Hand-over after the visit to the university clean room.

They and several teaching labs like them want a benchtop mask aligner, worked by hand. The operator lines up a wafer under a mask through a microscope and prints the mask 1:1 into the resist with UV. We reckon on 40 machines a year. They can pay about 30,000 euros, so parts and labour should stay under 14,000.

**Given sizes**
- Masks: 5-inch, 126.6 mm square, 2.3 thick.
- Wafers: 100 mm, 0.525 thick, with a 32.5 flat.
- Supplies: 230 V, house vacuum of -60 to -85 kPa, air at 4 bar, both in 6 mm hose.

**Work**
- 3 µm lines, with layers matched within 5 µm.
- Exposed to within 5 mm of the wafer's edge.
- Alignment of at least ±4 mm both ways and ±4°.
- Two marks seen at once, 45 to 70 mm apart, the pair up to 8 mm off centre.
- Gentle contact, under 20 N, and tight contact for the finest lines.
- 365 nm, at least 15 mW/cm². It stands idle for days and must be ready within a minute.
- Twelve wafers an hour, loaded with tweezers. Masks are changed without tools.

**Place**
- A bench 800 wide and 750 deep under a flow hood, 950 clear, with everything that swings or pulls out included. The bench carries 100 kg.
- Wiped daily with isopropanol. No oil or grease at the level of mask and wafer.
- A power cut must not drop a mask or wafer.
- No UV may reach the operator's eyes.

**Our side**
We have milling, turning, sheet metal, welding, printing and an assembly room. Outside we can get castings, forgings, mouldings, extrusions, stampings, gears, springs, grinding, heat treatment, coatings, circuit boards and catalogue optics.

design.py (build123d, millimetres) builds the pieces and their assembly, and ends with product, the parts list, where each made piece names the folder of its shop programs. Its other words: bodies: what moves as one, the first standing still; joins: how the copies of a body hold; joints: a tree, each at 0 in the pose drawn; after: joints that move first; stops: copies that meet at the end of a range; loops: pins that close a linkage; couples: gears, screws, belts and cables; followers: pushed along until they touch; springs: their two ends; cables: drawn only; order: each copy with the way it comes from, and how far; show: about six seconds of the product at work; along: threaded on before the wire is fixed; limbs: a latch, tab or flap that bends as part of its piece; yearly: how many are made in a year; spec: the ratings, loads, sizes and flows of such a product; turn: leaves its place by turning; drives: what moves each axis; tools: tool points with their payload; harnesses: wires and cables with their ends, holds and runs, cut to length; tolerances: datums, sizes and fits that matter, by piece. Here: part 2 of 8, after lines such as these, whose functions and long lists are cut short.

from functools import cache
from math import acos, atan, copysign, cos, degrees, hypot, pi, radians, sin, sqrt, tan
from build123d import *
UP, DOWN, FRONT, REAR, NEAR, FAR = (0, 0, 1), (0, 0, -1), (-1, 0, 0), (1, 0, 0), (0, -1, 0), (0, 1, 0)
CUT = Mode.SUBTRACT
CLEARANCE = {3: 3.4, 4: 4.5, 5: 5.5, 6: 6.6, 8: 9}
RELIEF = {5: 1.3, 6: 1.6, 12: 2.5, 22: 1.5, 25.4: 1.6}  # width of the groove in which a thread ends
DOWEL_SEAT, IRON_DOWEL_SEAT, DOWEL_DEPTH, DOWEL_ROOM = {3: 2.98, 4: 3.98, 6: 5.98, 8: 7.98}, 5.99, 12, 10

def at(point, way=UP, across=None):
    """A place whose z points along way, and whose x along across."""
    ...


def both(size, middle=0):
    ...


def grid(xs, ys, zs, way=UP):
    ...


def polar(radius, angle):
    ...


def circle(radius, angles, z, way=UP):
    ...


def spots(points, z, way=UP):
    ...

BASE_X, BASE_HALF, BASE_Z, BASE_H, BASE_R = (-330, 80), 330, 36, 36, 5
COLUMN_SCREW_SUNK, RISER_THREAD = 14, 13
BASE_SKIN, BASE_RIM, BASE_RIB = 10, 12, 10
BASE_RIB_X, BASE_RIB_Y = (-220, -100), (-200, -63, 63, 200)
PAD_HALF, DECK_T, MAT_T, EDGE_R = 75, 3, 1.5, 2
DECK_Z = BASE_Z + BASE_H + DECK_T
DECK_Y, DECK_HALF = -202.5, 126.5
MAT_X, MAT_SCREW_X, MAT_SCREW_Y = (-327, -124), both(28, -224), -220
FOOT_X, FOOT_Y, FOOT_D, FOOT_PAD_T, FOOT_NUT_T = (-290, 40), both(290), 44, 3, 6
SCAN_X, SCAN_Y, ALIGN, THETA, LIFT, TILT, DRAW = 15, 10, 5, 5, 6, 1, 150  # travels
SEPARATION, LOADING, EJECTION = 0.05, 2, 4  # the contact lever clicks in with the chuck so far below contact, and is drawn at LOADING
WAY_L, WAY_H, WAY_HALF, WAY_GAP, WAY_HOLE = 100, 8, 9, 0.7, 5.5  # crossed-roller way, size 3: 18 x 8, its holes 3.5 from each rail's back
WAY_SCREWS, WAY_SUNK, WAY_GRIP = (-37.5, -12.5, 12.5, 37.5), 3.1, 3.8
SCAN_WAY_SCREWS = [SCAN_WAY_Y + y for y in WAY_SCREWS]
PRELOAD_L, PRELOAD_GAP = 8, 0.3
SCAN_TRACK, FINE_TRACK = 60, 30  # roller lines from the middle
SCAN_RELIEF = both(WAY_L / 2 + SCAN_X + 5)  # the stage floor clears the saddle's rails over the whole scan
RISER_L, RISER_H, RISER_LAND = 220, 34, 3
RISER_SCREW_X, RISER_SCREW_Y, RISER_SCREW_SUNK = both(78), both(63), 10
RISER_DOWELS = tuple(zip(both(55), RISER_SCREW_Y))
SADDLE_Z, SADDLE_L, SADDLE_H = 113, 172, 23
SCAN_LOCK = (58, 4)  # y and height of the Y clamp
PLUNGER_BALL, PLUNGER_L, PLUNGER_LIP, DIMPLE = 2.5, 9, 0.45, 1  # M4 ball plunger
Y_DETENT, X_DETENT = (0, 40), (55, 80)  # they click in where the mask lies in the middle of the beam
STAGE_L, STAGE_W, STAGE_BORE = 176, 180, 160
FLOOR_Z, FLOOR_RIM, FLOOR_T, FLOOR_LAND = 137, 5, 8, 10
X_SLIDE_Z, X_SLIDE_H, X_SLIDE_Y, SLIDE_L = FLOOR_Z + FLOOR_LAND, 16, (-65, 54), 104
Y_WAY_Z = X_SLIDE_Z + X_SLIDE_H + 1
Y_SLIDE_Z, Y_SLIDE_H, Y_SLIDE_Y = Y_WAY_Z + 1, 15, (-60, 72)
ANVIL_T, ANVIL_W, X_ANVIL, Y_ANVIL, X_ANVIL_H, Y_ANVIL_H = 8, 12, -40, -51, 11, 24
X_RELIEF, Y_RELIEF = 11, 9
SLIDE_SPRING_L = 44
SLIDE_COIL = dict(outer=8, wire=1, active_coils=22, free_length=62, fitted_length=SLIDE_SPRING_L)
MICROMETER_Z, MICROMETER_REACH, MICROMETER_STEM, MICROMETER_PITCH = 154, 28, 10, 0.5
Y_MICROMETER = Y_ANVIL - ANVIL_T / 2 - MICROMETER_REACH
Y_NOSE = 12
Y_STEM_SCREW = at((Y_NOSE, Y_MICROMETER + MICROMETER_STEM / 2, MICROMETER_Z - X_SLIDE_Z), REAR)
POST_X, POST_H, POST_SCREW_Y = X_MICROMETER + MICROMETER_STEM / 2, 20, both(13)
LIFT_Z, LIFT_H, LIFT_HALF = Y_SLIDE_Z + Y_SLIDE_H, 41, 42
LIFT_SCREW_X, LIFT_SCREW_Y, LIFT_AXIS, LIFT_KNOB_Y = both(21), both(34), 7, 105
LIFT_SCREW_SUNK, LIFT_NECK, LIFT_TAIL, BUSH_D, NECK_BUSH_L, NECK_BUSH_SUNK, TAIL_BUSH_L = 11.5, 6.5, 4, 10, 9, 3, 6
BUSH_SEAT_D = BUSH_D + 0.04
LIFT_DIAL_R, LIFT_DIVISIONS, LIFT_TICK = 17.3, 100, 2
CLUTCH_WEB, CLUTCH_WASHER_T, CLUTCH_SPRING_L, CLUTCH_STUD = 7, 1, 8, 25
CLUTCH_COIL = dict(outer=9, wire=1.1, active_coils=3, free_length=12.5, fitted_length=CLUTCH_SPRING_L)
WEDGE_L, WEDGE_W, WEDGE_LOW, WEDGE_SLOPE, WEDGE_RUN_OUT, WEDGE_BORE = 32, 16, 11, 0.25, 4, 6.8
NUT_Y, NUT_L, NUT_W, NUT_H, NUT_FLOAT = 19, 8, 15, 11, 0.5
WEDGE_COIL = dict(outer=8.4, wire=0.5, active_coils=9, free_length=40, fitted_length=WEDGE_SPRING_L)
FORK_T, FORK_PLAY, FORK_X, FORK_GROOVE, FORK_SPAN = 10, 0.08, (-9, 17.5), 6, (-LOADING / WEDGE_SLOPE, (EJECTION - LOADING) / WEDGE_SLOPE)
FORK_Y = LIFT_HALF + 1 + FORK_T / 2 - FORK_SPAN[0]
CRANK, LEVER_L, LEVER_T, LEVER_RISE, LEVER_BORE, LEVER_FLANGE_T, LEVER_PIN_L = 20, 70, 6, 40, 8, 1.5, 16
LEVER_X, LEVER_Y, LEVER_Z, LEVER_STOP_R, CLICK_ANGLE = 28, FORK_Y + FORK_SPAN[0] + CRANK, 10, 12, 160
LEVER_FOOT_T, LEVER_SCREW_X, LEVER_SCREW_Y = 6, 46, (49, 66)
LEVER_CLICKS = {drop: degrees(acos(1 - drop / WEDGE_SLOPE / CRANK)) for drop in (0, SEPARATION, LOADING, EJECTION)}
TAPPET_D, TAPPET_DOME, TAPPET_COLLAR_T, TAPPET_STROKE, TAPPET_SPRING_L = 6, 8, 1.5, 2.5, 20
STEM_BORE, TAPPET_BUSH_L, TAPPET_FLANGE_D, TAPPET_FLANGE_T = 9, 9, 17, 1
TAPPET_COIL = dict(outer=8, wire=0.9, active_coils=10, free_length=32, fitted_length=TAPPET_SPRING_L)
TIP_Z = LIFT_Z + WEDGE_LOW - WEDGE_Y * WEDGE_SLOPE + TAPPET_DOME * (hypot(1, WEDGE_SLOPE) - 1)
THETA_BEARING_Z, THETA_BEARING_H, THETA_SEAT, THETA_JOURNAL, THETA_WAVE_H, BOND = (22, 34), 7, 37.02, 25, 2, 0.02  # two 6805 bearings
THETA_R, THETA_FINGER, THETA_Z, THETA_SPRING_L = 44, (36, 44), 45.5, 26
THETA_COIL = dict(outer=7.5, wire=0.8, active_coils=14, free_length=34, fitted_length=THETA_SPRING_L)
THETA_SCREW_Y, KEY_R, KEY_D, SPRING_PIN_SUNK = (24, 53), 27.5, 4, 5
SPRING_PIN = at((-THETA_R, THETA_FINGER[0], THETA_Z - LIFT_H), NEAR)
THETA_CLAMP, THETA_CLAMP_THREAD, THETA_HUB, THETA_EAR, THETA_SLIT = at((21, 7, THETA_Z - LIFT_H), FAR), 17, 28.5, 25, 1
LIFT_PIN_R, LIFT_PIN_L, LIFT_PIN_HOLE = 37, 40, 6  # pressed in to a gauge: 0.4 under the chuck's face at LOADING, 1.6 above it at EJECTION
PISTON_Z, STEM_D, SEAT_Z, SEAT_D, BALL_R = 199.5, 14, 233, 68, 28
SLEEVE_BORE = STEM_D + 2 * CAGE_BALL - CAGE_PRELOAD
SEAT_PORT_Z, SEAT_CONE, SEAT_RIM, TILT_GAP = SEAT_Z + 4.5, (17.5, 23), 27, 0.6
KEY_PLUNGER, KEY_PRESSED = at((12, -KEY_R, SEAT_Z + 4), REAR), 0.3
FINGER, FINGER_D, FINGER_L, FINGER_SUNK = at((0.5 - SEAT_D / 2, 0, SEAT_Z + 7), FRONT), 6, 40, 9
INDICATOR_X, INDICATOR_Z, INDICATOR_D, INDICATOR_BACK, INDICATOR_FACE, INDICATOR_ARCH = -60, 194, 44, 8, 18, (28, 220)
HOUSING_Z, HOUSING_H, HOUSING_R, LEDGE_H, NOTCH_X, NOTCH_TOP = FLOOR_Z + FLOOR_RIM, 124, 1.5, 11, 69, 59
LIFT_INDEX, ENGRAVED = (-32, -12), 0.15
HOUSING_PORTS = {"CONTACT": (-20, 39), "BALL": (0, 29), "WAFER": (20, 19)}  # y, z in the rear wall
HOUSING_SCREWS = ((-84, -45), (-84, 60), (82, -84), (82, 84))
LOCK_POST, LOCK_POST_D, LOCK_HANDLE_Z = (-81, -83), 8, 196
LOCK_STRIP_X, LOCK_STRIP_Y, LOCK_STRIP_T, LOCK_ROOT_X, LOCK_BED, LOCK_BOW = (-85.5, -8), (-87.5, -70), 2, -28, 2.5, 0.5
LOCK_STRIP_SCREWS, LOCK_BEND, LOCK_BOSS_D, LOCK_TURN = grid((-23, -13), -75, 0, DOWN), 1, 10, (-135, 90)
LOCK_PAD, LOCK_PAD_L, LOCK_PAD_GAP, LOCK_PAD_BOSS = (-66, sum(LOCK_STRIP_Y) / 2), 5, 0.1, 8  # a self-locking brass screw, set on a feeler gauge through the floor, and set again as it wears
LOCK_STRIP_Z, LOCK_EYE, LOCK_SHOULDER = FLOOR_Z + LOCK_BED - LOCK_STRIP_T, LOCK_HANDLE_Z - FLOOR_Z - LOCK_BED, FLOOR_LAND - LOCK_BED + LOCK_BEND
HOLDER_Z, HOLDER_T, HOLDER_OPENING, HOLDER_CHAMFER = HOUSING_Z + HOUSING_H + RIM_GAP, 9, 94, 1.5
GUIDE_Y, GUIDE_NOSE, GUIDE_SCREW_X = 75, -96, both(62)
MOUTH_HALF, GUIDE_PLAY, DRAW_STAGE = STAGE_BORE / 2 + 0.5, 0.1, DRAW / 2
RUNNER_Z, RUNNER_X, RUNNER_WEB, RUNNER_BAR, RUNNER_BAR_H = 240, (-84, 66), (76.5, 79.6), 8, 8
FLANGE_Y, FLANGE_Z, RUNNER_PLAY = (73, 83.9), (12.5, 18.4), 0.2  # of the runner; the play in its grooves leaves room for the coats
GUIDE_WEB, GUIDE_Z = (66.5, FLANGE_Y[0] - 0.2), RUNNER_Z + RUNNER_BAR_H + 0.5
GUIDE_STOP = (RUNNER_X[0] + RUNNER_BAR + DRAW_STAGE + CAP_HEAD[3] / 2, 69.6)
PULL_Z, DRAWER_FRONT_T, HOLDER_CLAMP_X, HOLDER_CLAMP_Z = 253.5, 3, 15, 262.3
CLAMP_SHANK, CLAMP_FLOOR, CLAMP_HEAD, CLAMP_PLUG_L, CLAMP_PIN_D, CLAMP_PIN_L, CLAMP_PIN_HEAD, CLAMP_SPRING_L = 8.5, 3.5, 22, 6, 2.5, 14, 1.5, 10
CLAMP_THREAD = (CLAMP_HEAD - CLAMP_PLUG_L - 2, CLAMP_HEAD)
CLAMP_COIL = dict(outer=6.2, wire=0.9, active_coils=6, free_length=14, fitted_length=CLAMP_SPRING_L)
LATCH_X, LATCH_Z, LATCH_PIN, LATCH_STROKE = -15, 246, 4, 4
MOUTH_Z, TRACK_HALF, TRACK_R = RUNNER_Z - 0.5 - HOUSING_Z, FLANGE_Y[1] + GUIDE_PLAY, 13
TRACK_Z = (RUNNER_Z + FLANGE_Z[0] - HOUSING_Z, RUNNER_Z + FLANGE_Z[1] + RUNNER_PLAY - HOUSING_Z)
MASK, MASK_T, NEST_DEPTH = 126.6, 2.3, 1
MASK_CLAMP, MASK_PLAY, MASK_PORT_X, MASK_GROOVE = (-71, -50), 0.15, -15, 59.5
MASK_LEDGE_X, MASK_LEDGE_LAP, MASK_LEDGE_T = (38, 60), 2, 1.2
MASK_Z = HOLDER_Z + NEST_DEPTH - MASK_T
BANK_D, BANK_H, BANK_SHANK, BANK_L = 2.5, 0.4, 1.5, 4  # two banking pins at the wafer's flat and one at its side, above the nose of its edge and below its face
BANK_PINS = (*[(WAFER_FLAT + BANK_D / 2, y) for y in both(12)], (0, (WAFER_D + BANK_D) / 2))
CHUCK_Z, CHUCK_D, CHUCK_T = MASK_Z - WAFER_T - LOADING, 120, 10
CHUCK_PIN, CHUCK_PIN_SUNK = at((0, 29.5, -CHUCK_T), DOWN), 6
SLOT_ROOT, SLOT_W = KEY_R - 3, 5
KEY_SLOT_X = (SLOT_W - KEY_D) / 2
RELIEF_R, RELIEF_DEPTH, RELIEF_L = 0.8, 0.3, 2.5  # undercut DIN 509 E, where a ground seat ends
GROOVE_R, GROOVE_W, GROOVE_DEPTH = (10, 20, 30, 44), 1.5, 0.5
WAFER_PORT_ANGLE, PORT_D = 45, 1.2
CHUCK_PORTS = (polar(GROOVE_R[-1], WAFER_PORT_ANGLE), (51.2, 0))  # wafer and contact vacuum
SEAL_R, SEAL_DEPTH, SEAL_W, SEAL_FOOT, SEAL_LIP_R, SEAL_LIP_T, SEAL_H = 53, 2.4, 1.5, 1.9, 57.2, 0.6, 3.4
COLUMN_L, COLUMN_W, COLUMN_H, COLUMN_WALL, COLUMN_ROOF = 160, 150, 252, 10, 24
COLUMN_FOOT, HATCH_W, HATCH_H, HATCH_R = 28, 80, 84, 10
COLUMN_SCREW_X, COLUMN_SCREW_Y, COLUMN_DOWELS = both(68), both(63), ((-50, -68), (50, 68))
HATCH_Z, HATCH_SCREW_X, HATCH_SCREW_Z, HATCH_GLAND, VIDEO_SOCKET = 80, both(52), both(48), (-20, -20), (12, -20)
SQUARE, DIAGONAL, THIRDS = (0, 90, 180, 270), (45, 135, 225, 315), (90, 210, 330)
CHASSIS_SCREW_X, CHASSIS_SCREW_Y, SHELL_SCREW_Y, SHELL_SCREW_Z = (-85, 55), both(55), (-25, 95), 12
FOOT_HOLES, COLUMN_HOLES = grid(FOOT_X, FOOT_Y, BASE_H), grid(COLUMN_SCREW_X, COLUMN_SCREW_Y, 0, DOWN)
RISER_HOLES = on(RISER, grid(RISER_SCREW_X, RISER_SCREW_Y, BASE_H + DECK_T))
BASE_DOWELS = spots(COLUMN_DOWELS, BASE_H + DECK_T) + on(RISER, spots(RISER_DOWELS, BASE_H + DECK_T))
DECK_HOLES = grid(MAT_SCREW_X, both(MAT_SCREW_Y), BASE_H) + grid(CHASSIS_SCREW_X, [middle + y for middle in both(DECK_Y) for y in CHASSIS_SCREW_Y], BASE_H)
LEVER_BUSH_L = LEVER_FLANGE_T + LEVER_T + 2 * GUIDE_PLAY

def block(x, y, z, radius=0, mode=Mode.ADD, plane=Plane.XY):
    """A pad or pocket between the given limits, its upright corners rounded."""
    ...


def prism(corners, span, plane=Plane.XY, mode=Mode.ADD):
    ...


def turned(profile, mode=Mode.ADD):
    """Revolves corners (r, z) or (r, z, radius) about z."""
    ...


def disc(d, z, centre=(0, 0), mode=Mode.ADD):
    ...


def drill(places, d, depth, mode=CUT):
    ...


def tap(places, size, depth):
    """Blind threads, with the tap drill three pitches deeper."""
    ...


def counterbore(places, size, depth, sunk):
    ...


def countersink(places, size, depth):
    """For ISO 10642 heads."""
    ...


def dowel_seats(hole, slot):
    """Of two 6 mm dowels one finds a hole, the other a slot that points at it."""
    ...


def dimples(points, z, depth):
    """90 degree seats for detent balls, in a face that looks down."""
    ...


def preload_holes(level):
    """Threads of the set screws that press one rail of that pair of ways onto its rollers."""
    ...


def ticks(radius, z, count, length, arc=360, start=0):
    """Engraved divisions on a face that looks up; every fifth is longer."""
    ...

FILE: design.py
# ---- Base
def base_casting():
    xs = (BASE_X[0] + BASE_RIM - BASE_RIB / 2, *BASE_RIB_X, BASE_X[1] - BASE_RIM + BASE_RIB / 2)
    ys = (-BASE_HALF + BASE_RIM - BASE_RIB / 2, *BASE_RIB_Y, BASE_HALF - BASE_RIM + BASE_RIB / 2)
    with BuildPart() as casting:
        block(BASE_X, both(BASE_HALF), (0, BASE_H), BASE_R)
        fillet(casting.edges().group_by(Axis.Z)[0], EDGE_R)
        block(BASE_X, both(PAD_HALF), (BASE_H, BASE_H + DECK_T))
        # Ribbed underside and its bosses
        with BuildSketch() as bays:
            for x0, x1 in zip(xs, xs[1:]):
                for y0, y1 in zip(ys, ys[1:]):
                    with Locations(((x0 + x1) / 2, (y0 + y1) / 2)):
                        Rectangle(x1 - x0 - BASE_RIB, y1 - y0 - BASE_RIB)
            with Locations(*[((3 * x + edge) / 4, (3 * y + side) / 4) for x, edge in zip(FOOT_X, BASE_X) for y, side in zip(FOOT_Y, both(BASE_HALF))]):
                Rectangle(60, 60, mode=CUT)
            with Locations(*[(x, y) for x in both(COLUMN_SCREW_X[1] + 7) for y in COLUMN_SCREW_Y]):
                Rectangle(46, 36, mode=CUT)
            fillet(bays.vertices(), 6)
        extrude(amount=BASE_H - BASE_SKIN, mode=CUT)
        fillet(casting.edges().filter_by_position(Axis.Z, *both(0.1, BASE_H - BASE_SKIN)), 4)
    return casting.part


def make_base():
    top = BASE_H + DECK_T
    with BuildPart() as base:
        add(base_casting())
        # The feet's threads run through, and take eye bolts until the deck plates are on
        drill(FOOT_HOLES, 12, BASE_H)
        counterbore(COLUMN_HOLES, 8, top, COLUMN_SCREW_SUNK)
        drill(BASE_DOWELS, IRON_DOWEL_SEAT, DOWEL_DEPTH)
        tap(RISER_HOLES, 6, RISER_THREAD)
        drill(DECK_HOLES, 4, BASE_SKIN)
    return base.part


def make_foot():
    stud = BASE_Z - FOOT_NUT_T - FOOT_PAD_T
    neck = stud - RELIEF[12]
    with BuildPart() as foot:
        turned([(0, 0), (FOOT_D / 2, 0), (FOOT_D / 2, 11, 4), (18, 16, 3), (18, neck), (4.8, neck), (4.8, stud), (6, stud), (6, stud + 25), (5, stud + 26), (0, stud + 26)])
        for side in both(21):
            block(both(5, side), both(20), (neck - 6, neck), mode=CUT)
    return foot.part


def make_foot_pad():
    with BuildPart() as pad:
        disc(FOOT_D - 2, (0, FOOT_PAD_T))
    return pad.part


def make_deck_plate():
    with BuildPart() as plate:
        block((BASE_X[0] + 1, BASE_X[1] - 1), both(DECK_HALF), (0, DECK_T), 4)
        drill(grid(MAT_SCREW_X, MAT_SCREW_Y - DECK_Y, DECK_T) + grid(CHASSIS_SCREW_X, CHASSIS_SCREW_Y, DECK_T), CLEARANCE[4], DECK_T)
    return plate.part


def make_deck_mat():
    with BuildPart() as mat:
        block(MAT_X, both(DECK_HALF - 1), (0, MAT_T), 5)
        drill(grid(MAT_SCREW_X, MAT_SCREW_Y - DECK_Y, MAT_T), CLEARANCE[4], MAT_T)
    return mat.part


# ---- Stage
def make_riser():
    land = RISER_H + RISER_LAND
    with BuildPart() as riser:
        block(both(RISER_L / 2), both(PAD_HALF), (0, RISER_H), 3)
        fillet(riser.edges().group_by(Axis.Z)[-1], EDGE_R)
        # Land and shoulder of the rails; the shoulder's ends stop the saddle
        block(both(SCAN_TRACK), both(PAD_HALF - 2), (RISER_H, land), 3)
        block(both(SCAN_TRACK - WAY_HALF), both(PAD_HALF - 2), (RISER_H, land + WAY_H), 3)
        tap(grid(both(SCAN_TRACK - WAY_HOLE), SCAN_WAY_SCREWS, land), 3, 7)
        tap(spots([Y_DETENT], land + WAY_H), 4, PLUNGER_L + 1)
        counterbore(grid(RISER_SCREW_X, RISER_SCREW_Y, RISER_H), 6, RISER_H, RISER_SCREW_SUNK)
        dowel_seats(*spots(RISER_DOWELS, 0, DOWN))
    return riser.part


def way_bed(track):
    """Across a pair of ways, with room behind the preloaded rail."""
    return -track - WAY_HALF, track + WAY_HALF + PRELOAD_GAP


def make_saddle():
    ceiling, bed = DECK_Z + RISER_H + RISER_LAND + WAY_H - SADDLE_Z, FLOOR_Z - WAY_H - SADDLE_Z
    run = both(PAD_HALF - 2 + SCAN_Y)
    with BuildPart() as saddle:
        block(both(SADDLE_L / 2), both(STAGE_W / 2), (0, SADDLE_H), 2)
        # Beds of the Y ways below and the X ways above
        block(way_bed(SCAN_TRACK), run, (0, ceiling), 5.5, CUT)
        block(both(SCAN_TRACK), run, (0, ceiling + 1), 5.5, CUT)
        block(both(76), way_bed(SCAN_TRACK), (bed, SADDLE_H), 5.5, CUT)
        block(both(76), both(SCAN_TRACK), (bed - 1, SADDLE_H), 5.5, CUT)
        counterbore(grid(both(SCAN_TRACK + WAY_HOLE), SCAN_WAY_SCREWS, bed), 4, bed, bed - ceiling - WAY_GRIP)
        preload_holes(0)
        preload_holes(1)
        drill(grid(WAY_SCREWS, both(SCAN_TRACK + WAY_HOLE), bed), 3, bed)
        block(both(SCAN_X + 3), both(6), (0, bed), 3.5, CUT)
        drill([at((-SADDLE_L / 2, *SCAN_LOCK), FRONT)], 4, 18)
        dimples([Y_DETENT], ceiling + 1, DIMPLE)
        tap(spots([X_DETENT], SADDLE_H), 4, PLUNGER_L + 1)
    return saddle.part


def make_lock_strip():  # the post bends its nose down, until the pad presses on the saddle with 200 N
    top = LOCK_STRIP_T + 1.5
    with BuildPart() as strip:
        block(LOCK_STRIP_X, LOCK_STRIP_Y, (0, LOCK_STRIP_T), 3.2)
        disc(LOCK_PAD_BOSS, (0, top), LOCK_PAD)
        disc(4, (0, top), LOCK_PAD, CUT)
        countersink(LOCK_STRIP_SCREWS, 3, LOCK_STRIP_T)
    return strip.part


def make_stage_floor():
    crest, trough = FLOOR_LAND + 9, FLOOR_LAND - 0.5
    with BuildPart() as floor:
        block(both(STAGE_L / 2), both(STAGE_W / 2), (0, FLOOR_RIM), 2)
        # Spigot, land and shoulder of the X ways, the anvil's window and the spring's trough
        block(both(STAGE_BORE / 2 - 0.3), both(STAGE_BORE / 2 - 0.3), (FLOOR_RIM, FLOOR_T), 22)
        block(both(SLIDE_L / 2 + 2), both(FINE_TRACK), (FLOOR_T, FLOOR_LAND))
        block(both(SLIDE_L / 2 + 2), both(FINE_TRACK - WAY_HALF), (FLOOR_T, crest))
        block(both(ANVIL_T / 2 + ALIGN, X_ANVIL), both(10), (trough, crest), 3.5, CUT)
        block((-70, X_ANVIL + ANVIL_T / 2 + SLIDE_SPRING_L), both(5.6), (trough + 0.5, crest), 1.6, CUT)
        for y in both(SCAN_TRACK + 5):
            block(SCAN_RELIEF, both(5, y), (0, 1), 3.5, CUT)
        counterbore(grid(WAY_SCREWS, both(SCAN_TRACK - WAY_HOLE), FLOOR_T), 4, FLOOR_T, FLOOR_T - WAY_GRIP)
        drill(grid(WAY_SCREWS, both(FINE_TRACK - WAY_HOLE), FLOOR_LAND), 3, FLOOR_LAND)
        drill(grid(POST_X, POST_SCREW_Y, FLOOR_T), 4, FLOOR_T)
        drill(spots(HOUSING_SCREWS, FLOOR_RIM), 4, FLOOR_RIM)
        # Boss of the lock post, bed of the lock strip with room for it to bow, and the way to its pad
        (nose, heel), across = ((low - 0.5, high + 0.5) for low, high in (LOCK_STRIP_X, LOCK_STRIP_Y))
        disc(LOCK_BOSS_D, (FLOOR_RIM, FLOOR_LAND), LOCK_POST)
        disc(6, (0, FLOOR_LAND), LOCK_POST, CUT)
        block((nose, heel), across, (0, LOCK_BED), 3.5, CUT)
        block((nose, LOCK_ROOT_X), across, (0, LOCK_BED + LOCK_BOW), 3.5, CUT)
        disc(LOCK_PAD_BOSS + 1.5, (0, FLOOR_T), LOCK_PAD, CUT)
        drill(LOCK_STRIP_SCREWS, 3, FLOOR_T)
        disc(DOWEL_SEAT[6], (0, 7), mode=CUT)
        dimples([X_DETENT], 0, DIMPLE)
    return floor.part


def make_micrometer_post():
    with BuildPart() as post:
        block(both(MICROMETER_STEM / 2), both(19), (0, POST_H), 1)
        drill([at((MICROMETER_STEM / 2, 0, MICROMETER_Z - FLOOR_Z - FLOOR_T), REAR)], MICROMETER_STEM, MICROMETER_STEM)
        drill(grid(0, POST_SCREW_Y, POST_H), CLEARANCE[4], POST_H)
        drill(grid(0, 0, POST_H), 4, 8)
    return post.part


def make_x_slide():
    land, axis = Y_WAY_Z - X_SLIDE_Z, MICROMETER_Z - X_SLIDE_Z
    crest, (near, far) = land + WAY_H + 1, X_SLIDE_Y
    side = [(Y_NOSE, Y_MICROMETER), (Y_NOSE, near, 5.5), (SLIDE_L / 2, near, 3), (SLIDE_L / 2, far, 3)]
    with BuildPart() as slide:
        prism([(-x, y, *r) for x, y, *r in side[::-1]] + side, (0, X_SLIDE_H))
        block(both(FINE_TRACK), X_SLIDE_Y, (X_SLIDE_H, land))
        block(both(FINE_TRACK - WAY_HALF), X_SLIDE_Y, (land, crest))
        block(both(SLIDE_L), way_bed(FINE_TRACK), (0, WAY_H), mode=CUT)
        block(both(SLIDE_L), both(FINE_TRACK), (0, X_RELIEF), mode=CUT)
        block(both(10), both(ANVIL_T / 2 + ALIGN, Y_ANVIL), (0, crest), 3.5, CUT)
        block(both(5.6), (Y_ANVIL, Y_ANVIL + ANVIL_T / 2 + SLIDE_SPRING_L), (land, crest), 1.6, CUT)
        counterbore(grid(WAY_SCREWS, both(FINE_TRACK + WAY_HOLE), crest), 4, crest, crest - WAY_H - WAY_GRIP)
        countersink(grid(X_ANVIL, 0, X_SLIDE_H), 4, X_SLIDE_H)
        preload_holes(2)
        drill(grid(both(FINE_TRACK - WAY_HOLE), WAY_SCREWS, land), 3, land)
        nose = [at((0, Y_MICROMETER, axis), NEAR)]
        drill(nose, MICROMETER_STEM, MICROMETER_STEM + 1)
        drill(nose, 8, 25)
        drill([Y_STEM_SCREW], 4, 9)
    return slide.part


def make_y_slide():
    with BuildPart() as slide:
        block(both(SLIDE_L / 2), Y_SLIDE_Y, (0, Y_SLIDE_H), 3)
        block(way_bed(FINE_TRACK), Y_SLIDE_Y, (0, WAY_H - 1), mode=CUT)
        block(both(FINE_TRACK), Y_SLIDE_Y, (0, Y_RELIEF), mode=CUT)
        counterbore(grid(both(FINE_TRACK + WAY_HOLE), WAY_SCREWS, Y_SLIDE_H), 4, Y_SLIDE_H, LIFT_Z - Y_WAY_Z - WAY_H - WAY_GRIP)
        countersink(grid(0, Y_ANVIL, Y_SLIDE_H), 4, Y_SLIDE_H)
        preload_holes(3)
        drill(grid(LIFT_SCREW_X, LIFT_SCREW_Y, Y_SLIDE_H) + grid(-THETA_R, THETA_SCREW_Y, Y_SLIDE_H) + grid(LEVER_SCREW_X, LEVER_SCREW_Y, Y_SLIDE_H), 4, Y_SLIDE_H)
    return slide.part


def anvil(height):
    with BuildPart() as piece:
        block(both(ANVIL_T / 2), both(ANVIL_W / 2), (-height, 0), 0.5)
        disc(3.3, (-height, 0), mode=CUT)
        disc(4, (-X_ANVIL_H, 0), mode=CUT)
    return piece.part


def make_x_anvil():
    return anvil(X_ANVIL_H)


def make_y_anvil():
    return anvil(Y_ANVIL_H)


def coil(outer, wire, fitted_length, **_):
    return ring(outer, outer - 2 * wire, fitted_length)


def make_slide_spring():  # 18 to 31 N, four times what the contact lever pulls
    return coil(**SLIDE_COIL)


def make_lift_body():
    low, seat, room = THETA_BEARING_Z[0], THETA_SEAT / 2, WEDGE_L - WEDGE_RUN_OUT
    with BuildPart() as body:
        block(both(28), both(LIFT_HALF), (0, LIFT_H), 3)
        # The wedge's way, widened at its ends for the cutter
        block(both(WEDGE_W / 2 + GUIDE_PLAY), both(room), (0, 20), mode=CUT)
        for y in both(room - 4):
            block(both(12), both(4, y), (0, 20), 3.5, CUT)
        # One seat for both 6805 bearings, their spacer and their spring
        turned([(0, 0), (10, 0), (10, low - 3), (16.5, low - 3), (16.5, low), (seat, low), (seat, LIFT_H), (0, LIFT_H)], CUT)
        counterbore(grid(LIFT_SCREW_X, LIFT_SCREW_Y, LIFT_H), 4, LIFT_H, LIFT_SCREW_SUNK)
        drill([at((0, LIFT_HALF, LIFT_AXIS), FAR)], BUSH_D, 2 * LIFT_HALF)
    return body.part


def bush(bore, length):
    seat = BUSH_SEAT_D / 2
    with BuildPart() as piece:
        turned([(bore / 2 + 0.3, 0), (seat, 0), (seat, length - 1), (seat - 0.4, length), (bore / 2, length), (bore / 2, 0.3)])
    return piece.part


def make_neck_bush():
    return bush(LIFT_NECK, NECK_BUSH_L)


def make_tail_bush():
    return bush(LIFT_TAIL, TAIL_BUSH_L)


def make_theta_spacer():
    return ring(36.8, 33, THETA_BEARING_Z[1] - THETA_BEARING_Z[0] - THETA_BEARING_H - THETA_WAVE_H)


def make_wedge():  # sole, ramp, screw, fork and crank run in PFPE grease
    with BuildPart() as wedge:
        prism([(0, 0), (WEDGE_L, 0), (WEDGE_L, WEDGE_LOW + WEDGE_L * WEDGE_SLOPE), (0, WEDGE_LOW)], both(WEDGE_W / 2), Plane.YZ)
        drill([at((0, WEDGE_L, LIFT_AXIS), FAR)], WEDGE_BORE, WEDGE_L)
        block(both(WEDGE_W), (NUT_Y, NUT_Y + NUT_L + GUIDE_PLAY), (0, LIFT_AXIS + NUT_H / 2 + NUT_FLOAT), mode=CUT)
    return wedge.part


def make_wedge_nut():  # floats in the wedge's slot, and only pushes
    with BuildPart() as piece:
        block(both(NUT_W / 2), both(NUT_H / 2), (0, NUT_L), 0.5)
        disc(6, (0, NUT_L), mode=CUT)
    return piece.part


def make_wedge_spring():  # 4 N at contact: keeps the wedge on one flank of the thread
    return coil(**WEDGE_COIL)


def make_lift_screw():  # turns and slides in its two bushes
    room, tail, neck = WEDGE_L - WEDGE_RUN_OUT, LIFT_TAIL / 2 - 0.03, LIFT_NECK / 2 - 0.03
    tip, (collar, shoulder) = -LIFT_HALF - FORK_SPAN[1], both((FORK_T + FORK_PLAY) / 2, FORK_Y)
    flange, end = LIFT_KNOB_Y - CLUTCH_WASHER_T, LIFT_KNOB_Y + CLUTCH_STUD
    with BuildPart() as screw:
        turned([(0, tip), (1.5, tip), (tail, tip + 0.5), (tail, -room + 1), (2.4, -room + 1), (3, -room + 1.6), (3, room - 3), (neck, room - 3), (neck, collar - 3), (4.75, collar - 3), (4.75, collar), (3, collar),
                (3, shoulder), (5, shoulder), (5, flange), (2.5, flange), (2.5, end - 0.5), (2, end), (0, end)])
    return screw.part


def make_thrust_fork():  # slides on its sole under the lift screw's neck; the crank pin runs in its upright groove
    (left, right), crank = FORK_X, LEVER_Z - LIFT_AXIS
    top, post = crank + CRANK + 3, right - FORK_GROOVE - 3.5
    with BuildPart() as fork:
        prism([(left, -LIFT_AXIS, 0.5), (right, -LIFT_AXIS, 0.5), (right, top, 0.5), (post, top, 2), (post, 5, 2.5), (left, 5, 2)], both(FORK_T / 2), Plane.XZ)
        with BuildSketch(Plane.XZ):
            SlotCenterPoint((0, top), (0, 0), 6.1)
        extrude(amount=FORK_T, both=True, mode=CUT)
        with BuildSketch(Plane.YZ.offset(right)):
            SlotCenterPoint((0, top), (0, crank - 1), 4.05)
        extrude(amount=-FORK_GROOVE, mode=CUT)
    return fork.part


def make_contact_lever():
    """About its pivot, as it stands at contact; the ends of the curved slot are its stops."""
    handle = [(*tuple((Rot(0, 0, LEVER_RISE) * Pos(u, v)).position)[:2], r) for u, v, r in ((11, -3.5, 8), (LEVER_L, -6, 5.5), (LEVER_L, 6, 5.5), (19, 3.5, 5.5))]
    rim, crown = -CRANK - 4.5, LEVER_STOP_R + 6.5
    with BuildPart() as lever:
        prism([(rim, -7, 4), (4, -7, 7), *handle, (0, crown, 8), (-14, crown, 8), (rim, 9, 6)], (0, LEVER_T))
        disc(LEVER_BORE, (0, LEVER_T), mode=CUT)
        disc(DOWEL_SEAT[4], (0, LEVER_T), (-CRANK, 0), CUT)
        disc(4, (0, LEVER_T), polar(CRANK, CLICK_ANGLE), CUT)
        with BuildSketch():
            with BuildLine(mode=Mode.PRIVATE) as sweep:
                CenterArc((0, 0), LEVER_STOP_R, 90, LEVER_CLICKS[EJECTION])
            SlotArc(sweep.edge(), 4.1)
        extrude(amount=LEVER_T, mode=CUT)
    return lever.part


def make_lever_bracket():
    """About the lever's pivot; its dimples are the four positions."""
    span, foot = (-CRANK - 4, 6), LEVER_FOOT_T - LEVER_Z
    with BuildPart() as bracket:
        block(span, (-LEVER_Z, CRANK + 4), (0, LEVER_PIN_L - LEVER_T))
        block(span, (-LEVER_Z, foot), (0, SLIDE_L / 2 - LEVER_X))
        drill(grid([y - LEVER_Y for y in LEVER_SCREW_Y], foot, LEVER_SCREW_X - LEVER_X, FAR), CLEARANCE[4], LEVER_FOOT_T)
        drill(grid(0, 0, 0, DOWN), 4, LEVER_PIN_L - LEVER_T)
        drill(grid(0, LEVER_STOP_R, 0, DOWN), DOWEL_SEAT[4], LEVER_PIN_L - LEVER_T)
        dimples([polar(CRANK, CLICK_ANGLE - angle) for angle in LEVER_CLICKS.values()], 0, DIMPLE)
    return bracket.part


def make_lever_bush():  # is screwed tight to the bracket, and the lever turns on it
    journal = LEVER_BORE / 2 - 0.02
    with BuildPart() as piece:
        turned([(2.4, 0), (6, 0), (6, LEVER_FLANGE_T), (journal, LEVER_FLANGE_T), (journal, LEVER_BUSH_L - 0.3), (journal - 0.3, LEVER_BUSH_L), (2.1, LEVER_BUSH_L), (2.1, 0.3)])
    return piece.part


def make_lift_knob():  # 100 divisions of 2.5 microns
    with BuildPart() as knob:
        turned([(2.55, 0), (17, 0), (18, 1), (18, 16.5), (17.5, 17), (8, 17), (8, CLUTCH_WEB), (2.55, CLUTCH_WEB)])
        ticks(LIFT_DIAL_R, 17, LIFT_DIVISIONS, LIFT_TICK)
    return knob.part


def make_clutch_spring():  # 45 N: the knob slips at 90 N mm, at the wedge's stops only; lifting into contact takes 22, or 59 dry
    return coil(**CLUTCH_COIL)


def make_theta_sleeve():  # its hardened bore is the outer race of the lift's ball guide
    top, journal, bore = LIFT_H + 8 - THETA_BEARING_Z[0], (THETA_JOURNAL - BOND) / 2, SLEEVE_BORE / 2
    with BuildPart() as sleeve:
        turned([(bore, -2), (14.25, -2), (14.25, 0), (journal - RELIEF_DEPTH, 0), (journal - RELIEF_DEPTH, 1.5), (journal, 1.5), (journal, top - 0.5), (12, top), (bore + 0.5, top), (bore, top - 0.5)])
    return sleeve.part


def make_theta_arm():  # its slit hub grips the sleeve evenly; the screw takes 0.4 N m
    (back, face), jaw = THETA_FINGER, THETA_CLAMP.position.Y
    with BuildPart() as arm:
        lobe = [(6, -34, 4), (38, -24, 4), (38, -13, 4)]
        prism([*lobe, (THETA_EAR, -11, 4.5), (THETA_EAR, jaw, 1), (15, jaw, 2.5), (15, 24, 10), (5, face, 6), (-THETA_R - 8, face), (-THETA_R - 8, back), (-28, back, 4.5), (-20, 10, 10), (-20, -10, 4.5),
               *[(-x, y, r) for x, y, r in lobe[::-1]]], (1, 8))
        disc(THETA_HUB, (0, 1))
        disc(THETA_JOURNAL, (0, 8), mode=CUT)
        block((0, THETA_EAR), both(THETA_SLIT / 2), (0, 8), mode=CUT)
        drill([THETA_CLAMP], CLEARANCE[3], jaw)
        tap([THETA_CLAMP], 3, THETA_CLAMP_THREAD)
        drill(grid(0, -KEY_R, 8) + circle(LIFT_PIN_R, THIRDS, 8), DOWEL_SEAT[KEY_D], 8)
        drill([SPRING_PIN], DOWEL_SEAT[4], SPRING_PIN_SUNK + 0.6)
    return arm.part


def make_theta_bracket():
    shoulder, seat, top = THETA_FINGER[1] + MICROMETER_REACH, THETA_FINGER[0] - THETA_SPRING_L, THETA_Z + 11
    with BuildPart() as bracket:
        prism([(-5, 0), (shoulder, 0), (shoulder, top), (shoulder - MICROMETER_STEM, top), (shoulder - MICROMETER_STEM, 12), (seat + 5, 12), (seat + 5, THETA_Z + 7), (seat - 5, THETA_Z + 7), (seat - 5, 25), (-5, 25)], both(8), Plane.YZ)
        drill([at((8, 0, INDICATOR_Z - LIFT_Z), REAR)], CLEARANCE[4], 16)
        drill([at((0, shoulder, THETA_Z), FAR)], MICROMETER_STEM, MICROMETER_STEM)
        drill([at((0, seat + 5, THETA_Z), FAR)], 8, 5)
        drill(grid(0, shoulder - 5, top), 4, 8)
        drill(grid(0, THETA_SCREW_Y, 12), CLEARANCE[4], 12)
    return bracket.part


def make_theta_spring():  # 8 N at mid travel
    return coil(**THETA_COIL)

def make_lift_piston():  # its lapped 90 degree cone carries the chuck's ball, and its rim stops the tilt at 1 degree
    own = Pos(0, 0, -PISTON_Z)
    cup, apex, rim = SEAT_Z - PISTON_Z, CHUCK_Z - BALL_R * sqrt(2) - PISTON_Z, CHUCK_Z - CHUCK_T - TILT_GAP - PISTON_Z
    stem, (inner, outer) = STEM_D / 2, SEAT_CONE
    with BuildPart() as piston:
        turned([(0, 0), (stem - 0.5, 0), (stem, 0.5), (stem, cup - RELIEF_L), (stem - RELIEF_DEPTH, cup - RELIEF_L + RELIEF_DEPTH / tan(radians(15))), (stem - RELIEF_DEPTH, cup, RELIEF_R),
                (SEAT_D / 2, cup), (SEAT_D / 2, rim), (SEAT_RIM, rim), (SEAT_RIM, apex + outer, 0.4), (outer, apex + outer), (inner, apex + inner), (inner, cup + 3, 0.8), (0, cup + 3)])
        disc(STEM_BORE, (0, TAPPET_BUSH_L + TAPPET_COLLAR_T + TAPPET_SPRING_L), mode=CUT)
        # Slots of the key pin, which a plunger holds against one flank, and, with play to tilt, of the chuck's pin
        with BuildSketch(Plane.XY.offset(cup)):
            with Locations(*zip((KEY_SLOT_X, 0), both(SLOT_ROOT + 10))):
                SlotOverall(20, SLOT_W, rotation=90)
        extrude(amount=rim - cup, mode=CUT)
        block((KEY_PLUNGER.position.X, SEAT_D), (-SEAT_D, 3 - KEY_R), (cup, rim), mode=CUT)
        drill([own * KEY_PLUNGER], 4, KEY_PLUNGER.position.X - KEY_SLOT_X)
        for x in both(SEAT_D / 2):
            block(both(0.5, x), both(10), (cup, rim), mode=CUT)
        port = [at((SEAT_D / 2 - 0.5, 0, SEAT_PORT_Z - PISTON_Z), REAR)]
        tap(port, 5, 5)
        drill(port, 2, 18)
        drill([own * FINGER], DOWEL_SEAT[FINGER_D], FINGER_SUNK + 0.6)
    return piston.part


def make_lift_tappet():  # rides on the wedge, its collar on the bush until the wafer meets the mask
    shank, collar = TAPPET_D / 2 - 0.02, PISTON_Z + TAPPET_BUSH_L - TIP_Z
    seat, sag = collar + TAPPET_COLLAR_T, TAPPET_DOME - sqrt(TAPPET_DOME ** 2 - shank ** 2)
    top, waist, rim = seat + TAPPET_SPRING_L - TAPPET_STROKE, shank - RELIEF_DEPTH, STEM_BORE / 2 - 0.25
    with BuildPart() as tappet:
        with BuildSketch(Plane.XZ) as section:
            with BuildLine():
                Polyline((shank, sag), (shank, collar - RELIEF_L), (waist, collar - RELIEF_L + RELIEF_DEPTH / tan(radians(15))), (waist, collar), (rim, collar), (rim, seat),
                         (2.75, seat), (2.75, top - 0.5), (2.25, top), (0, top), (0, 0))
                RadiusArc((shank, sag), (0, 0), TAPPET_DOME)
            make_face()
            fillet(section.vertices().sort_by_distance((waist, collar, 0))[0], RELIEF_R / 2)
        revolve()
    return tappet.part


def make_tappet_bush():  # its flange keeps the ball cage on the stem
    bore, seat = TAPPET_D / 2, STEM_BORE / 2 - BOND
    with BuildPart() as piece:
        turned([(bore + 0.3, -TAPPET_FLANGE_T), (TAPPET_FLANGE_D / 2, -TAPPET_FLANGE_T), (TAPPET_FLANGE_D / 2, 0), (seat, 0), (seat, TAPPET_BUSH_L - 0.5), (seat - 0.3, TAPPET_BUSH_L),
                (bore, TAPPET_BUSH_L), (bore, 0.3 - TAPPET_FLANGE_T)])
    return piece.part


def make_tappet_spring():  # 22 to 24 N, of which chuck and piston weigh 13: the wafer presses on the mask with 10 N
    return coil(**TAPPET_COIL)


def make_wafer_chuck():
    """Its top, for a 100 mm wafer, is z = 0 and the centre of its ball."""
    with BuildPart() as chuck:
        Sphere(BALL_R)
        block(both(40), both(40), (-23, -CHUCK_T), mode=Mode.INTERSECT)
        disc(CHUCK_D, (-CHUCK_T, 0))
        turned([(SEAL_R, -SEAL_DEPTH), (CHUCK_D, -SEAL_DEPTH), (CHUCK_D, 0), (SEAL_R, 0)], CUT)
        for inner, outer in (both(GROOVE_W / 2, r) for r in GROOVE_R):
            turned([(inner, -GROOVE_DEPTH), (outer, -GROOVE_DEPTH), (outer, 0), (inner, 0)], CUT)
        with BuildSketch():
            for angle in both(45):
                SlotCenterToCenter(2 * GROOVE_R[-1] - 0.4, GROOVE_W, rotation=angle)
        extrude(amount=-GROOVE_DEPTH, mode=CUT)
        ports = spots(CHUCK_PORTS, -CHUCK_T, DOWN)
        tap(ports, 5, 4)
        drill(ports, PORT_D, CHUCK_T)
        drill(circle(LIFT_PIN_R, THIRDS, 0), LIFT_PIN_HOLE, CHUCK_T)
        drill(spots(BANK_PINS, 0), BANK_SHANK + 0.05, BANK_L + 1)
        with Locations(*spots(BANK_PINS, 0)):
            Cone(0, 1, 1, align=(Align.CENTER, Align.CENTER, Align.MAX), mode=CUT)
        drill([CHUCK_PIN], DOWEL_SEAT[4], CHUCK_PIN_SUNK + 0.6)
    return chuck.part


def make_banking_pin():  # its head seats on the chuck's lapped face
    shank = BANK_SHANK / 2
    with BuildPart() as pin:
        turned([(0, -BANK_L), (shank - 0.2, -BANK_L), (shank, 0.2 - BANK_L), (shank, 0), (BANK_D / 2, 0), (BANK_D / 2, BANK_H), (0, BANK_H)])
    return pin.part


def make_contact_seal():  # its lip stands 0.5 above the wafer and meets the mask with 0.8 N; it leans outward, so the room's air presses it on
    outer = SEAL_R + SEAL_W
    with BuildPart() as seal:
        turned([(SEAL_R, 0), (outer, 0), (outer, SEAL_FOOT - SEAL_LIP_T), (SEAL_LIP_R, SEAL_H - SEAL_LIP_T), (SEAL_LIP_R, SEAL_H), (outer, SEAL_FOOT), (SEAL_R, SEAL_FOOT)])
    return seal.part


def make_stage_housing():
    """Milled from box section 180 x 180 x 10."""
    with BuildPart() as housing:
        block(both(STAGE_L / 2), both(STAGE_W / 2), (0, HOUSING_H), HOUSING_R)
        block(both(STAGE_BORE / 2), both(STAGE_BORE / 2), (0, HOUSING_H), mode=CUT)
        # Open front and notched rear corners
        block((-STAGE_L, -NOTCH_X), (LEDGE_H, NOTCH_TOP), both(STAGE_W), 2.2, CUT, Plane.XZ)
        for y in both(STAGE_W / 2):
            block((NOTCH_X, STAGE_L), (LEDGE_H, NOTCH_TOP), both(13, y), 2.2, CUT, Plane.XZ)
        drill([at((STAGE_L / 2, y, z), REAR) for y, z in HOUSING_PORTS.values()], 5, (STAGE_L - STAGE_BORE) / 2)
        # Window of the Y micrometer
        block(both(21), (-5, 27), (0, STAGE_W), 2.2, CUT, Plane.XZ)
        # Ways out for the X and theta micrometers, the lift screw and the contact lever, and the lift knob's index
        block((-STAGE_L, 0), both(17), (0, LEDGE_H + 1), mode=CUT)
        block(both(ALIGN + 12, -THETA_R), both(12, LIFT_Z + THETA_Z - HOUSING_Z), (-STAGE_W, 0), 8, CUT, Plane.XZ)
        (left, right), low, high = both(ALIGN + 1.5 + LEVER_T / 2, LEVER_X - LEVER_T / 2), LIFT_Z + LIFT_AXIS + 6 - HOUSING_Z, LIFT_Z + LEVER_Z + 32 - HOUSING_Z
        prism([(-ALIGN - 6, -10), (right, -10), (right, high, 4.5), (left, high, 4.5), (left, low, 2), (-ALIGN - 6, low, 4.5)], (-STAGE_W, 0), Plane.XZ, CUT)
        block(LIFT_INDEX, both(ENGRAVED, LIFT_Z + LIFT_AXIS - HOUSING_Z), (-STAGE_W, ENGRAVED - STAGE_W / 2), 0, CUT, Plane.XZ)
        # Mouth and tracks of the drawer, and the threads of its clamp and latch
        block((-STAGE_L, MOUTH_HALF), both(MOUTH_HALF), (MOUTH_Z, HOUSING_H), 5.5, CUT)
        block((-STAGE_L, STAGE_BORE / 2), both(TRACK_HALF), TRACK_Z, TRACK_R, CUT)
        for x, z, size in ((HOLDER_CLAMP_X, HOLDER_CLAMP_Z, 5), (LATCH_X, LATCH_Z, 6)):
            drill([at((x, STAGE_W / 2, z - HOUSING_Z), FAR)], size, STAGE_W / 2 - MOUTH_HALF)
        # Arch before the lift indicator
        block(both(INDICATOR_ARCH[0]), (NOTCH_TOP - 20, INDICATOR_ARCH[1] - HOUSING_Z), (-STAGE_L, 0), 12, CUT, Plane.YZ)
        drill(spots(HOUSING_SCREWS, LEDGE_H), CLEARANCE[4], LEDGE_H)
        # The ledge covers the lock post's boss and steadies its shank
        disc(LOCK_BOSS_D + 0.6, (0, FLOOR_LAND - FLOOR_RIM + 0.5), LOCK_POST, CUT)
        disc(LOCK_POST_D + 0.2, (0, LEDGE_H), LOCK_POST, CUT)
    return housing.part


def make_lock_post():
    """Clamps the X scan: its tip bends the lock strip, and its shoulder seats before the strip is overstrained."""
    shank, neck = LOCK_POST_D / 2, LOCK_SHOULDER - RELIEF[6]
    with BuildPart() as post:
        turned([(0, 0), (2.3, 0), (3, 0.7), (3, neck), (2.3, neck), (2.3, LOCK_SHOULDER), (shank, LOCK_SHOULDER), (shank, LOCK_EYE + 3.5), (shank - 0.5, LOCK_EYE + 4), (0, LOCK_EYE + 4)])
        # The handle goes into whichever end faces the operator once the tip touches; the pad is set after that
        drill([at((-shank, 0, LOCK_EYE), FRONT)], 5, LOCK_POST_D)
    return post.part


def make_lock_handle():
    seat = LOCK_POST_D / 2
    with BuildPart() as handle:
        turned([(0, -3.5), (2, -3.5), (2.5, -3), (2.5, seat - RELIEF[5]), (1.9, seat - RELIEF[5]), (1.9, seat), (3, seat), (3.5, 22.5, 2.5), (0, 22.5)])
    return handle.part


def thumb_screw(reach, dog, neck, head_d, head_l):
    """M4, with the tip of its dog point at z = -reach."""
    top = neck + head_l
    with BuildPart() as screw:
        turned([(0, -reach), (1.5, -reach), (1.5, dog - reach), (2, dog + 0.5 - reach), (2, 0), (4, 0), (4, neck), (head_d / 2, neck, 1), (head_d / 2, top, 3), (0, top)])
    return screw.part


def make_scan_clamp_screw():
    return thumb_screw(SADDLE_L / 2 - SCAN_TRACK + WAY_HALF + 2, 8, 2, 14, 10)


def make_holder_clamp_screw():  # seats on its shoulder, so that only its sprung pin presses on the drawer, however hard it is turned
    bore, (thread, top) = CLAMP_PIN_D / 2, CLAMP_THREAD
    with BuildPart() as screw:
        turned([(bore, -CLAMP_SHANK), (2, -CLAMP_SHANK), (2.5, 0.5 - CLAMP_SHANK), (2.5, -RELIEF[5]), (1.9, -RELIEF[5]), (1.9, 0), (3.5, 0), (3.5, 2), (7, 2, 1), (7, top, 2),
                (4, top), (4, thread), (3.4, thread), (3.4, CLAMP_FLOOR), (bore, CLAMP_FLOOR)])
    return screw.part


def make_clamp_pin():
    shank, top = CLAMP_PIN_D / 2 - 0.05, CLAMP_PIN_L + CLAMP_PIN_HEAD
    with BuildPart() as pin:
        turned([(0, 0), (shank - 0.3, 0), (shank, 0.3), (shank, CLAMP_PIN_L), (3.2, CLAMP_PIN_L), (3.2, top), (0, top)])
    return pin.part


def make_clamp_spring():  # 30 N, which bows the mask's nest by 1 micron over the wafer
    return coil(**CLAMP_COIL)


def make_clamp_knob():
    return thumb_screw(12, 1, 9, 13, 13)


def make_mask_holder():
    with BuildPart() as holder:
        block(both(STAGE_L / 2), both(STAGE_W / 2), (0, HOLDER_T), 2)
        chamfer(holder.edges().group_by(Axis.Z)[-1], HOLDER_CHAMFER)
        block((-STAGE_L, 16 - STAGE_L / 2), (6, 52), (0, HOLDER_T), 5.5, CUT)
        disc(HOLDER_OPENING, (0, HOLDER_T), mode=CUT)
        # Square band and corner pockets round the opening
        with BuildSketch(Plane.XY.offset(HOLDER_T)) as pockets:
            RectangleRounded(114, 114, 2)
            Rectangle(100, 100, mode=CUT)
            RectangleRounded(93, 93, 1.5)
            Circle(HOLDER_OPENING / 2 + 2.5, mode=CUT)
            fillet(pockets.vertices().sort_by_distance((0, 0, 0))[:8], 1.1)
        extrude(amount=-0.6, mode=CUT)
        # Nest for a 5-inch mask, with its vacuum groove and M5 port
        block(both(MASK / 2 + 0.4), both(MASK / 2 + 0.4), (0, NEST_DEPTH), mode=CUT)
        drill(grid(both(MASK / 2 - 1), both(MASK / 2 - 1), NEST_DEPTH), 6, NEST_DEPTH)
        with BuildSketch(Plane.XY.offset(NEST_DEPTH)):
            RectangleRounded(2 * MASK_GROOVE + 3, 2 * MASK_GROOVE + 3, 7)
            RectangleRounded(2 * MASK_GROOVE - 3, 2 * MASK_GROOVE - 3, 4, mode=CUT)
        extrude(amount=0.8, mode=CUT)
        port = [at((MASK_PORT_X, STAGE_W / 2, HOLDER_T / 2), FAR)]
        tap(port, 5, 5)
        drill(port, 4.2, STAGE_W / 2 - MASK_GROOVE + 1.5)
        disc(2, (0, 4), (MASK_PORT_X, MASK_GROOVE), CUT)
        countersink(grid(GUIDE_SCREW_X, both(GUIDE_Y), HOLDER_T), 4, HOLDER_T)
        drill(spots([MASK_CLAMP], HOLDER_T), CLEARANCE[3], HOLDER_T)
    return holder.part


def make_drawer_runner():  # two rails of T section and the bar between them, in one piece
    front, back = RUNNER_X
    bar, tail = front + RUNNER_BAR, back + 6
    with BuildPart() as runner:
        prism([(front, 0), (bar, 0), (bar, RUNNER_WEB[0], 3.2), (tail, RUNNER_WEB[0]), (tail, RUNNER_WEB[1]), (front, RUNNER_WEB[1])], (0, RUNNER_BAR_H))
        block((front, tail), RUNNER_WEB, (0, FLANGE_Z[0]))
        prism([(front, RUNNER_WEB[0]), (bar + 8, RUNNER_WEB[0], 3.2), (bar + 8, FLANGE_Y[0]), (back, FLANGE_Y[0]), (back, FLANGE_Y[1], 2), (front, FLANGE_Y[1])], FLANGE_Z)
        mirror(about=Plane.XZ)
        # The latch's pin runs in this slot
        with BuildSketch(Plane.XZ):
            with Locations((LATCH_X + DRAW_STAGE / 2 - 0.5, LATCH_Z - RUNNER_Z)):
                SlotOverall(DRAW_STAGE + LATCH_PIN + 1, LATCH_PIN + 0.6)
        extrude(amount=-STAGE_W, mode=CUT)
    return runner.part


def holder_guide(side):
    """About the holder's underside; below its nose it grips the runner's flange."""
    front, back = RUNNER_X
    inner, web, tongue, flank, lip, middle = (y - GUIDE_Y for y in (*GUIDE_WEB, RUNNER_WEB[0] - 0.2, MOUTH_HALF - GUIDE_PLAY, MASK / 2 - MASK_LEDGE_LAP, GUIDE_STOP[1]))
    sole, low, high, ledge = (z - HOLDER_Z for z in (GUIDE_Z, RUNNER_Z + FLANGE_Z[0] - RUNNER_PLAY, RUNNER_Z + FLANGE_Z[1], MASK_Z - MASK_PLAY))
    with BuildPart() as guide:
        prism([(GUIDE_NOSE, inner, 2), (MOUTH_HALF, inner), (MOUTH_HALF, web), (MOUTH_HALF - 7, flank), (GUIDE_NOSE, flank)], (high, 0))
        # Web, tongue, and the threads of the stop screw and the drawer's front
        block((front, back), (inner, web), (sole, high))
        block((front, back), (web, tongue), (sole, low))
        tap(grid(GUIDE_STOP[0], middle, sole, DOWN), 3, 7)
        tap(grid(front, middle, PULL_Z - HOLDER_Z, FRONT), 3, 7)
        drill(grid(GUIDE_SCREW_X, 0, 0), 4, -high)
        if side < 0:
            mirror(about=Plane.XZ, mode=Mode.REPLACE)
        else:  # the mask is tucked in above this ledge, which passes beside the chuck
            start, end = MASK_LEDGE_X
            prism([(start - 6, web), (start - 6, inner), (start, inner, 3.2), (start, lip, 1), (end, lip, 1), (end, inner, 3.2), (end + 6, inner), (end + 6, web)], (ledge - MASK_LEDGE_T, ledge))
    return guide.part


def make_left_guide():
    return holder_guide(1)


def make_right_guide():
    return holder_guide(-1)


def make_drawer_front():  # about its pull; it pushes the runner home
    side = [(MOUTH_HALF - 0.5, RUNNER_Z, 1), (MOUTH_HALF - 0.5, RUNNER_Z + FLANGE_Z[1] - 0.4, 1), (GUIDE_WEB[0] - 0.4, RUNNER_Z + FLANGE_Z[1] - 0.4, 0.5), (GUIDE_WEB[0] - 0.4, HOLDER_Z - 0.4, 1)]
    with BuildPart() as plate:
        prism([(y, z - PULL_Z, r) for y, z, r in side] + [(-y, z - PULL_Z, r) for y, z, r in side[::-1]], (0, DRAWER_FRONT_T))
        drill(grid(both(GUIDE_STOP[1]), 0, DRAWER_FRONT_T), CLEARANCE[3], DRAWER_FRONT_T)
        disc(CLEARANCE[4], (0, DRAWER_FRONT_T), mode=CUT)
    return plate.part


def make_mask_clamp():  # keeps the mask when the vacuum is off
    with BuildPart() as clamp:
        block((-5, 11), both(6), (-4, 0), 2)
        block((-MASK_CLAMP[0] - MASK / 2 - 0.4, 12), both(7), (NEST_DEPTH - MASK_T - MASK_PLAY, 0), mode=CUT)
        disc(3, (-4, 0), mode=CUT)
    return clamp.part


# ---- Column and turret
def column_core(beyond):
    """The column's hollow and service opening, so far beyond its faces; the foot keeps its corners for the screws."""
    x, y = both(COLUMN_L / 2 - COLUMN_WALL), both(COLUMN_W / 2 - COLUMN_WALL)
    with BuildPart() as core:
        block(x, y, (COLUMN_FOOT, COLUMN_H - COLUMN_ROOF), 12)
        fillet(core.edges().filter_by(Plane.XY), 3)
        block(both(x[1] - 4), both(y[1] - 4), (-beyond, COLUMN_FOOT), 24)
        block(both(HATCH_W / 2), both(HATCH_H / 2, HATCH_Z), (-COLUMN_W / 2 - beyond, 0), HATCH_R, plane=Plane.XZ)
    return core.part
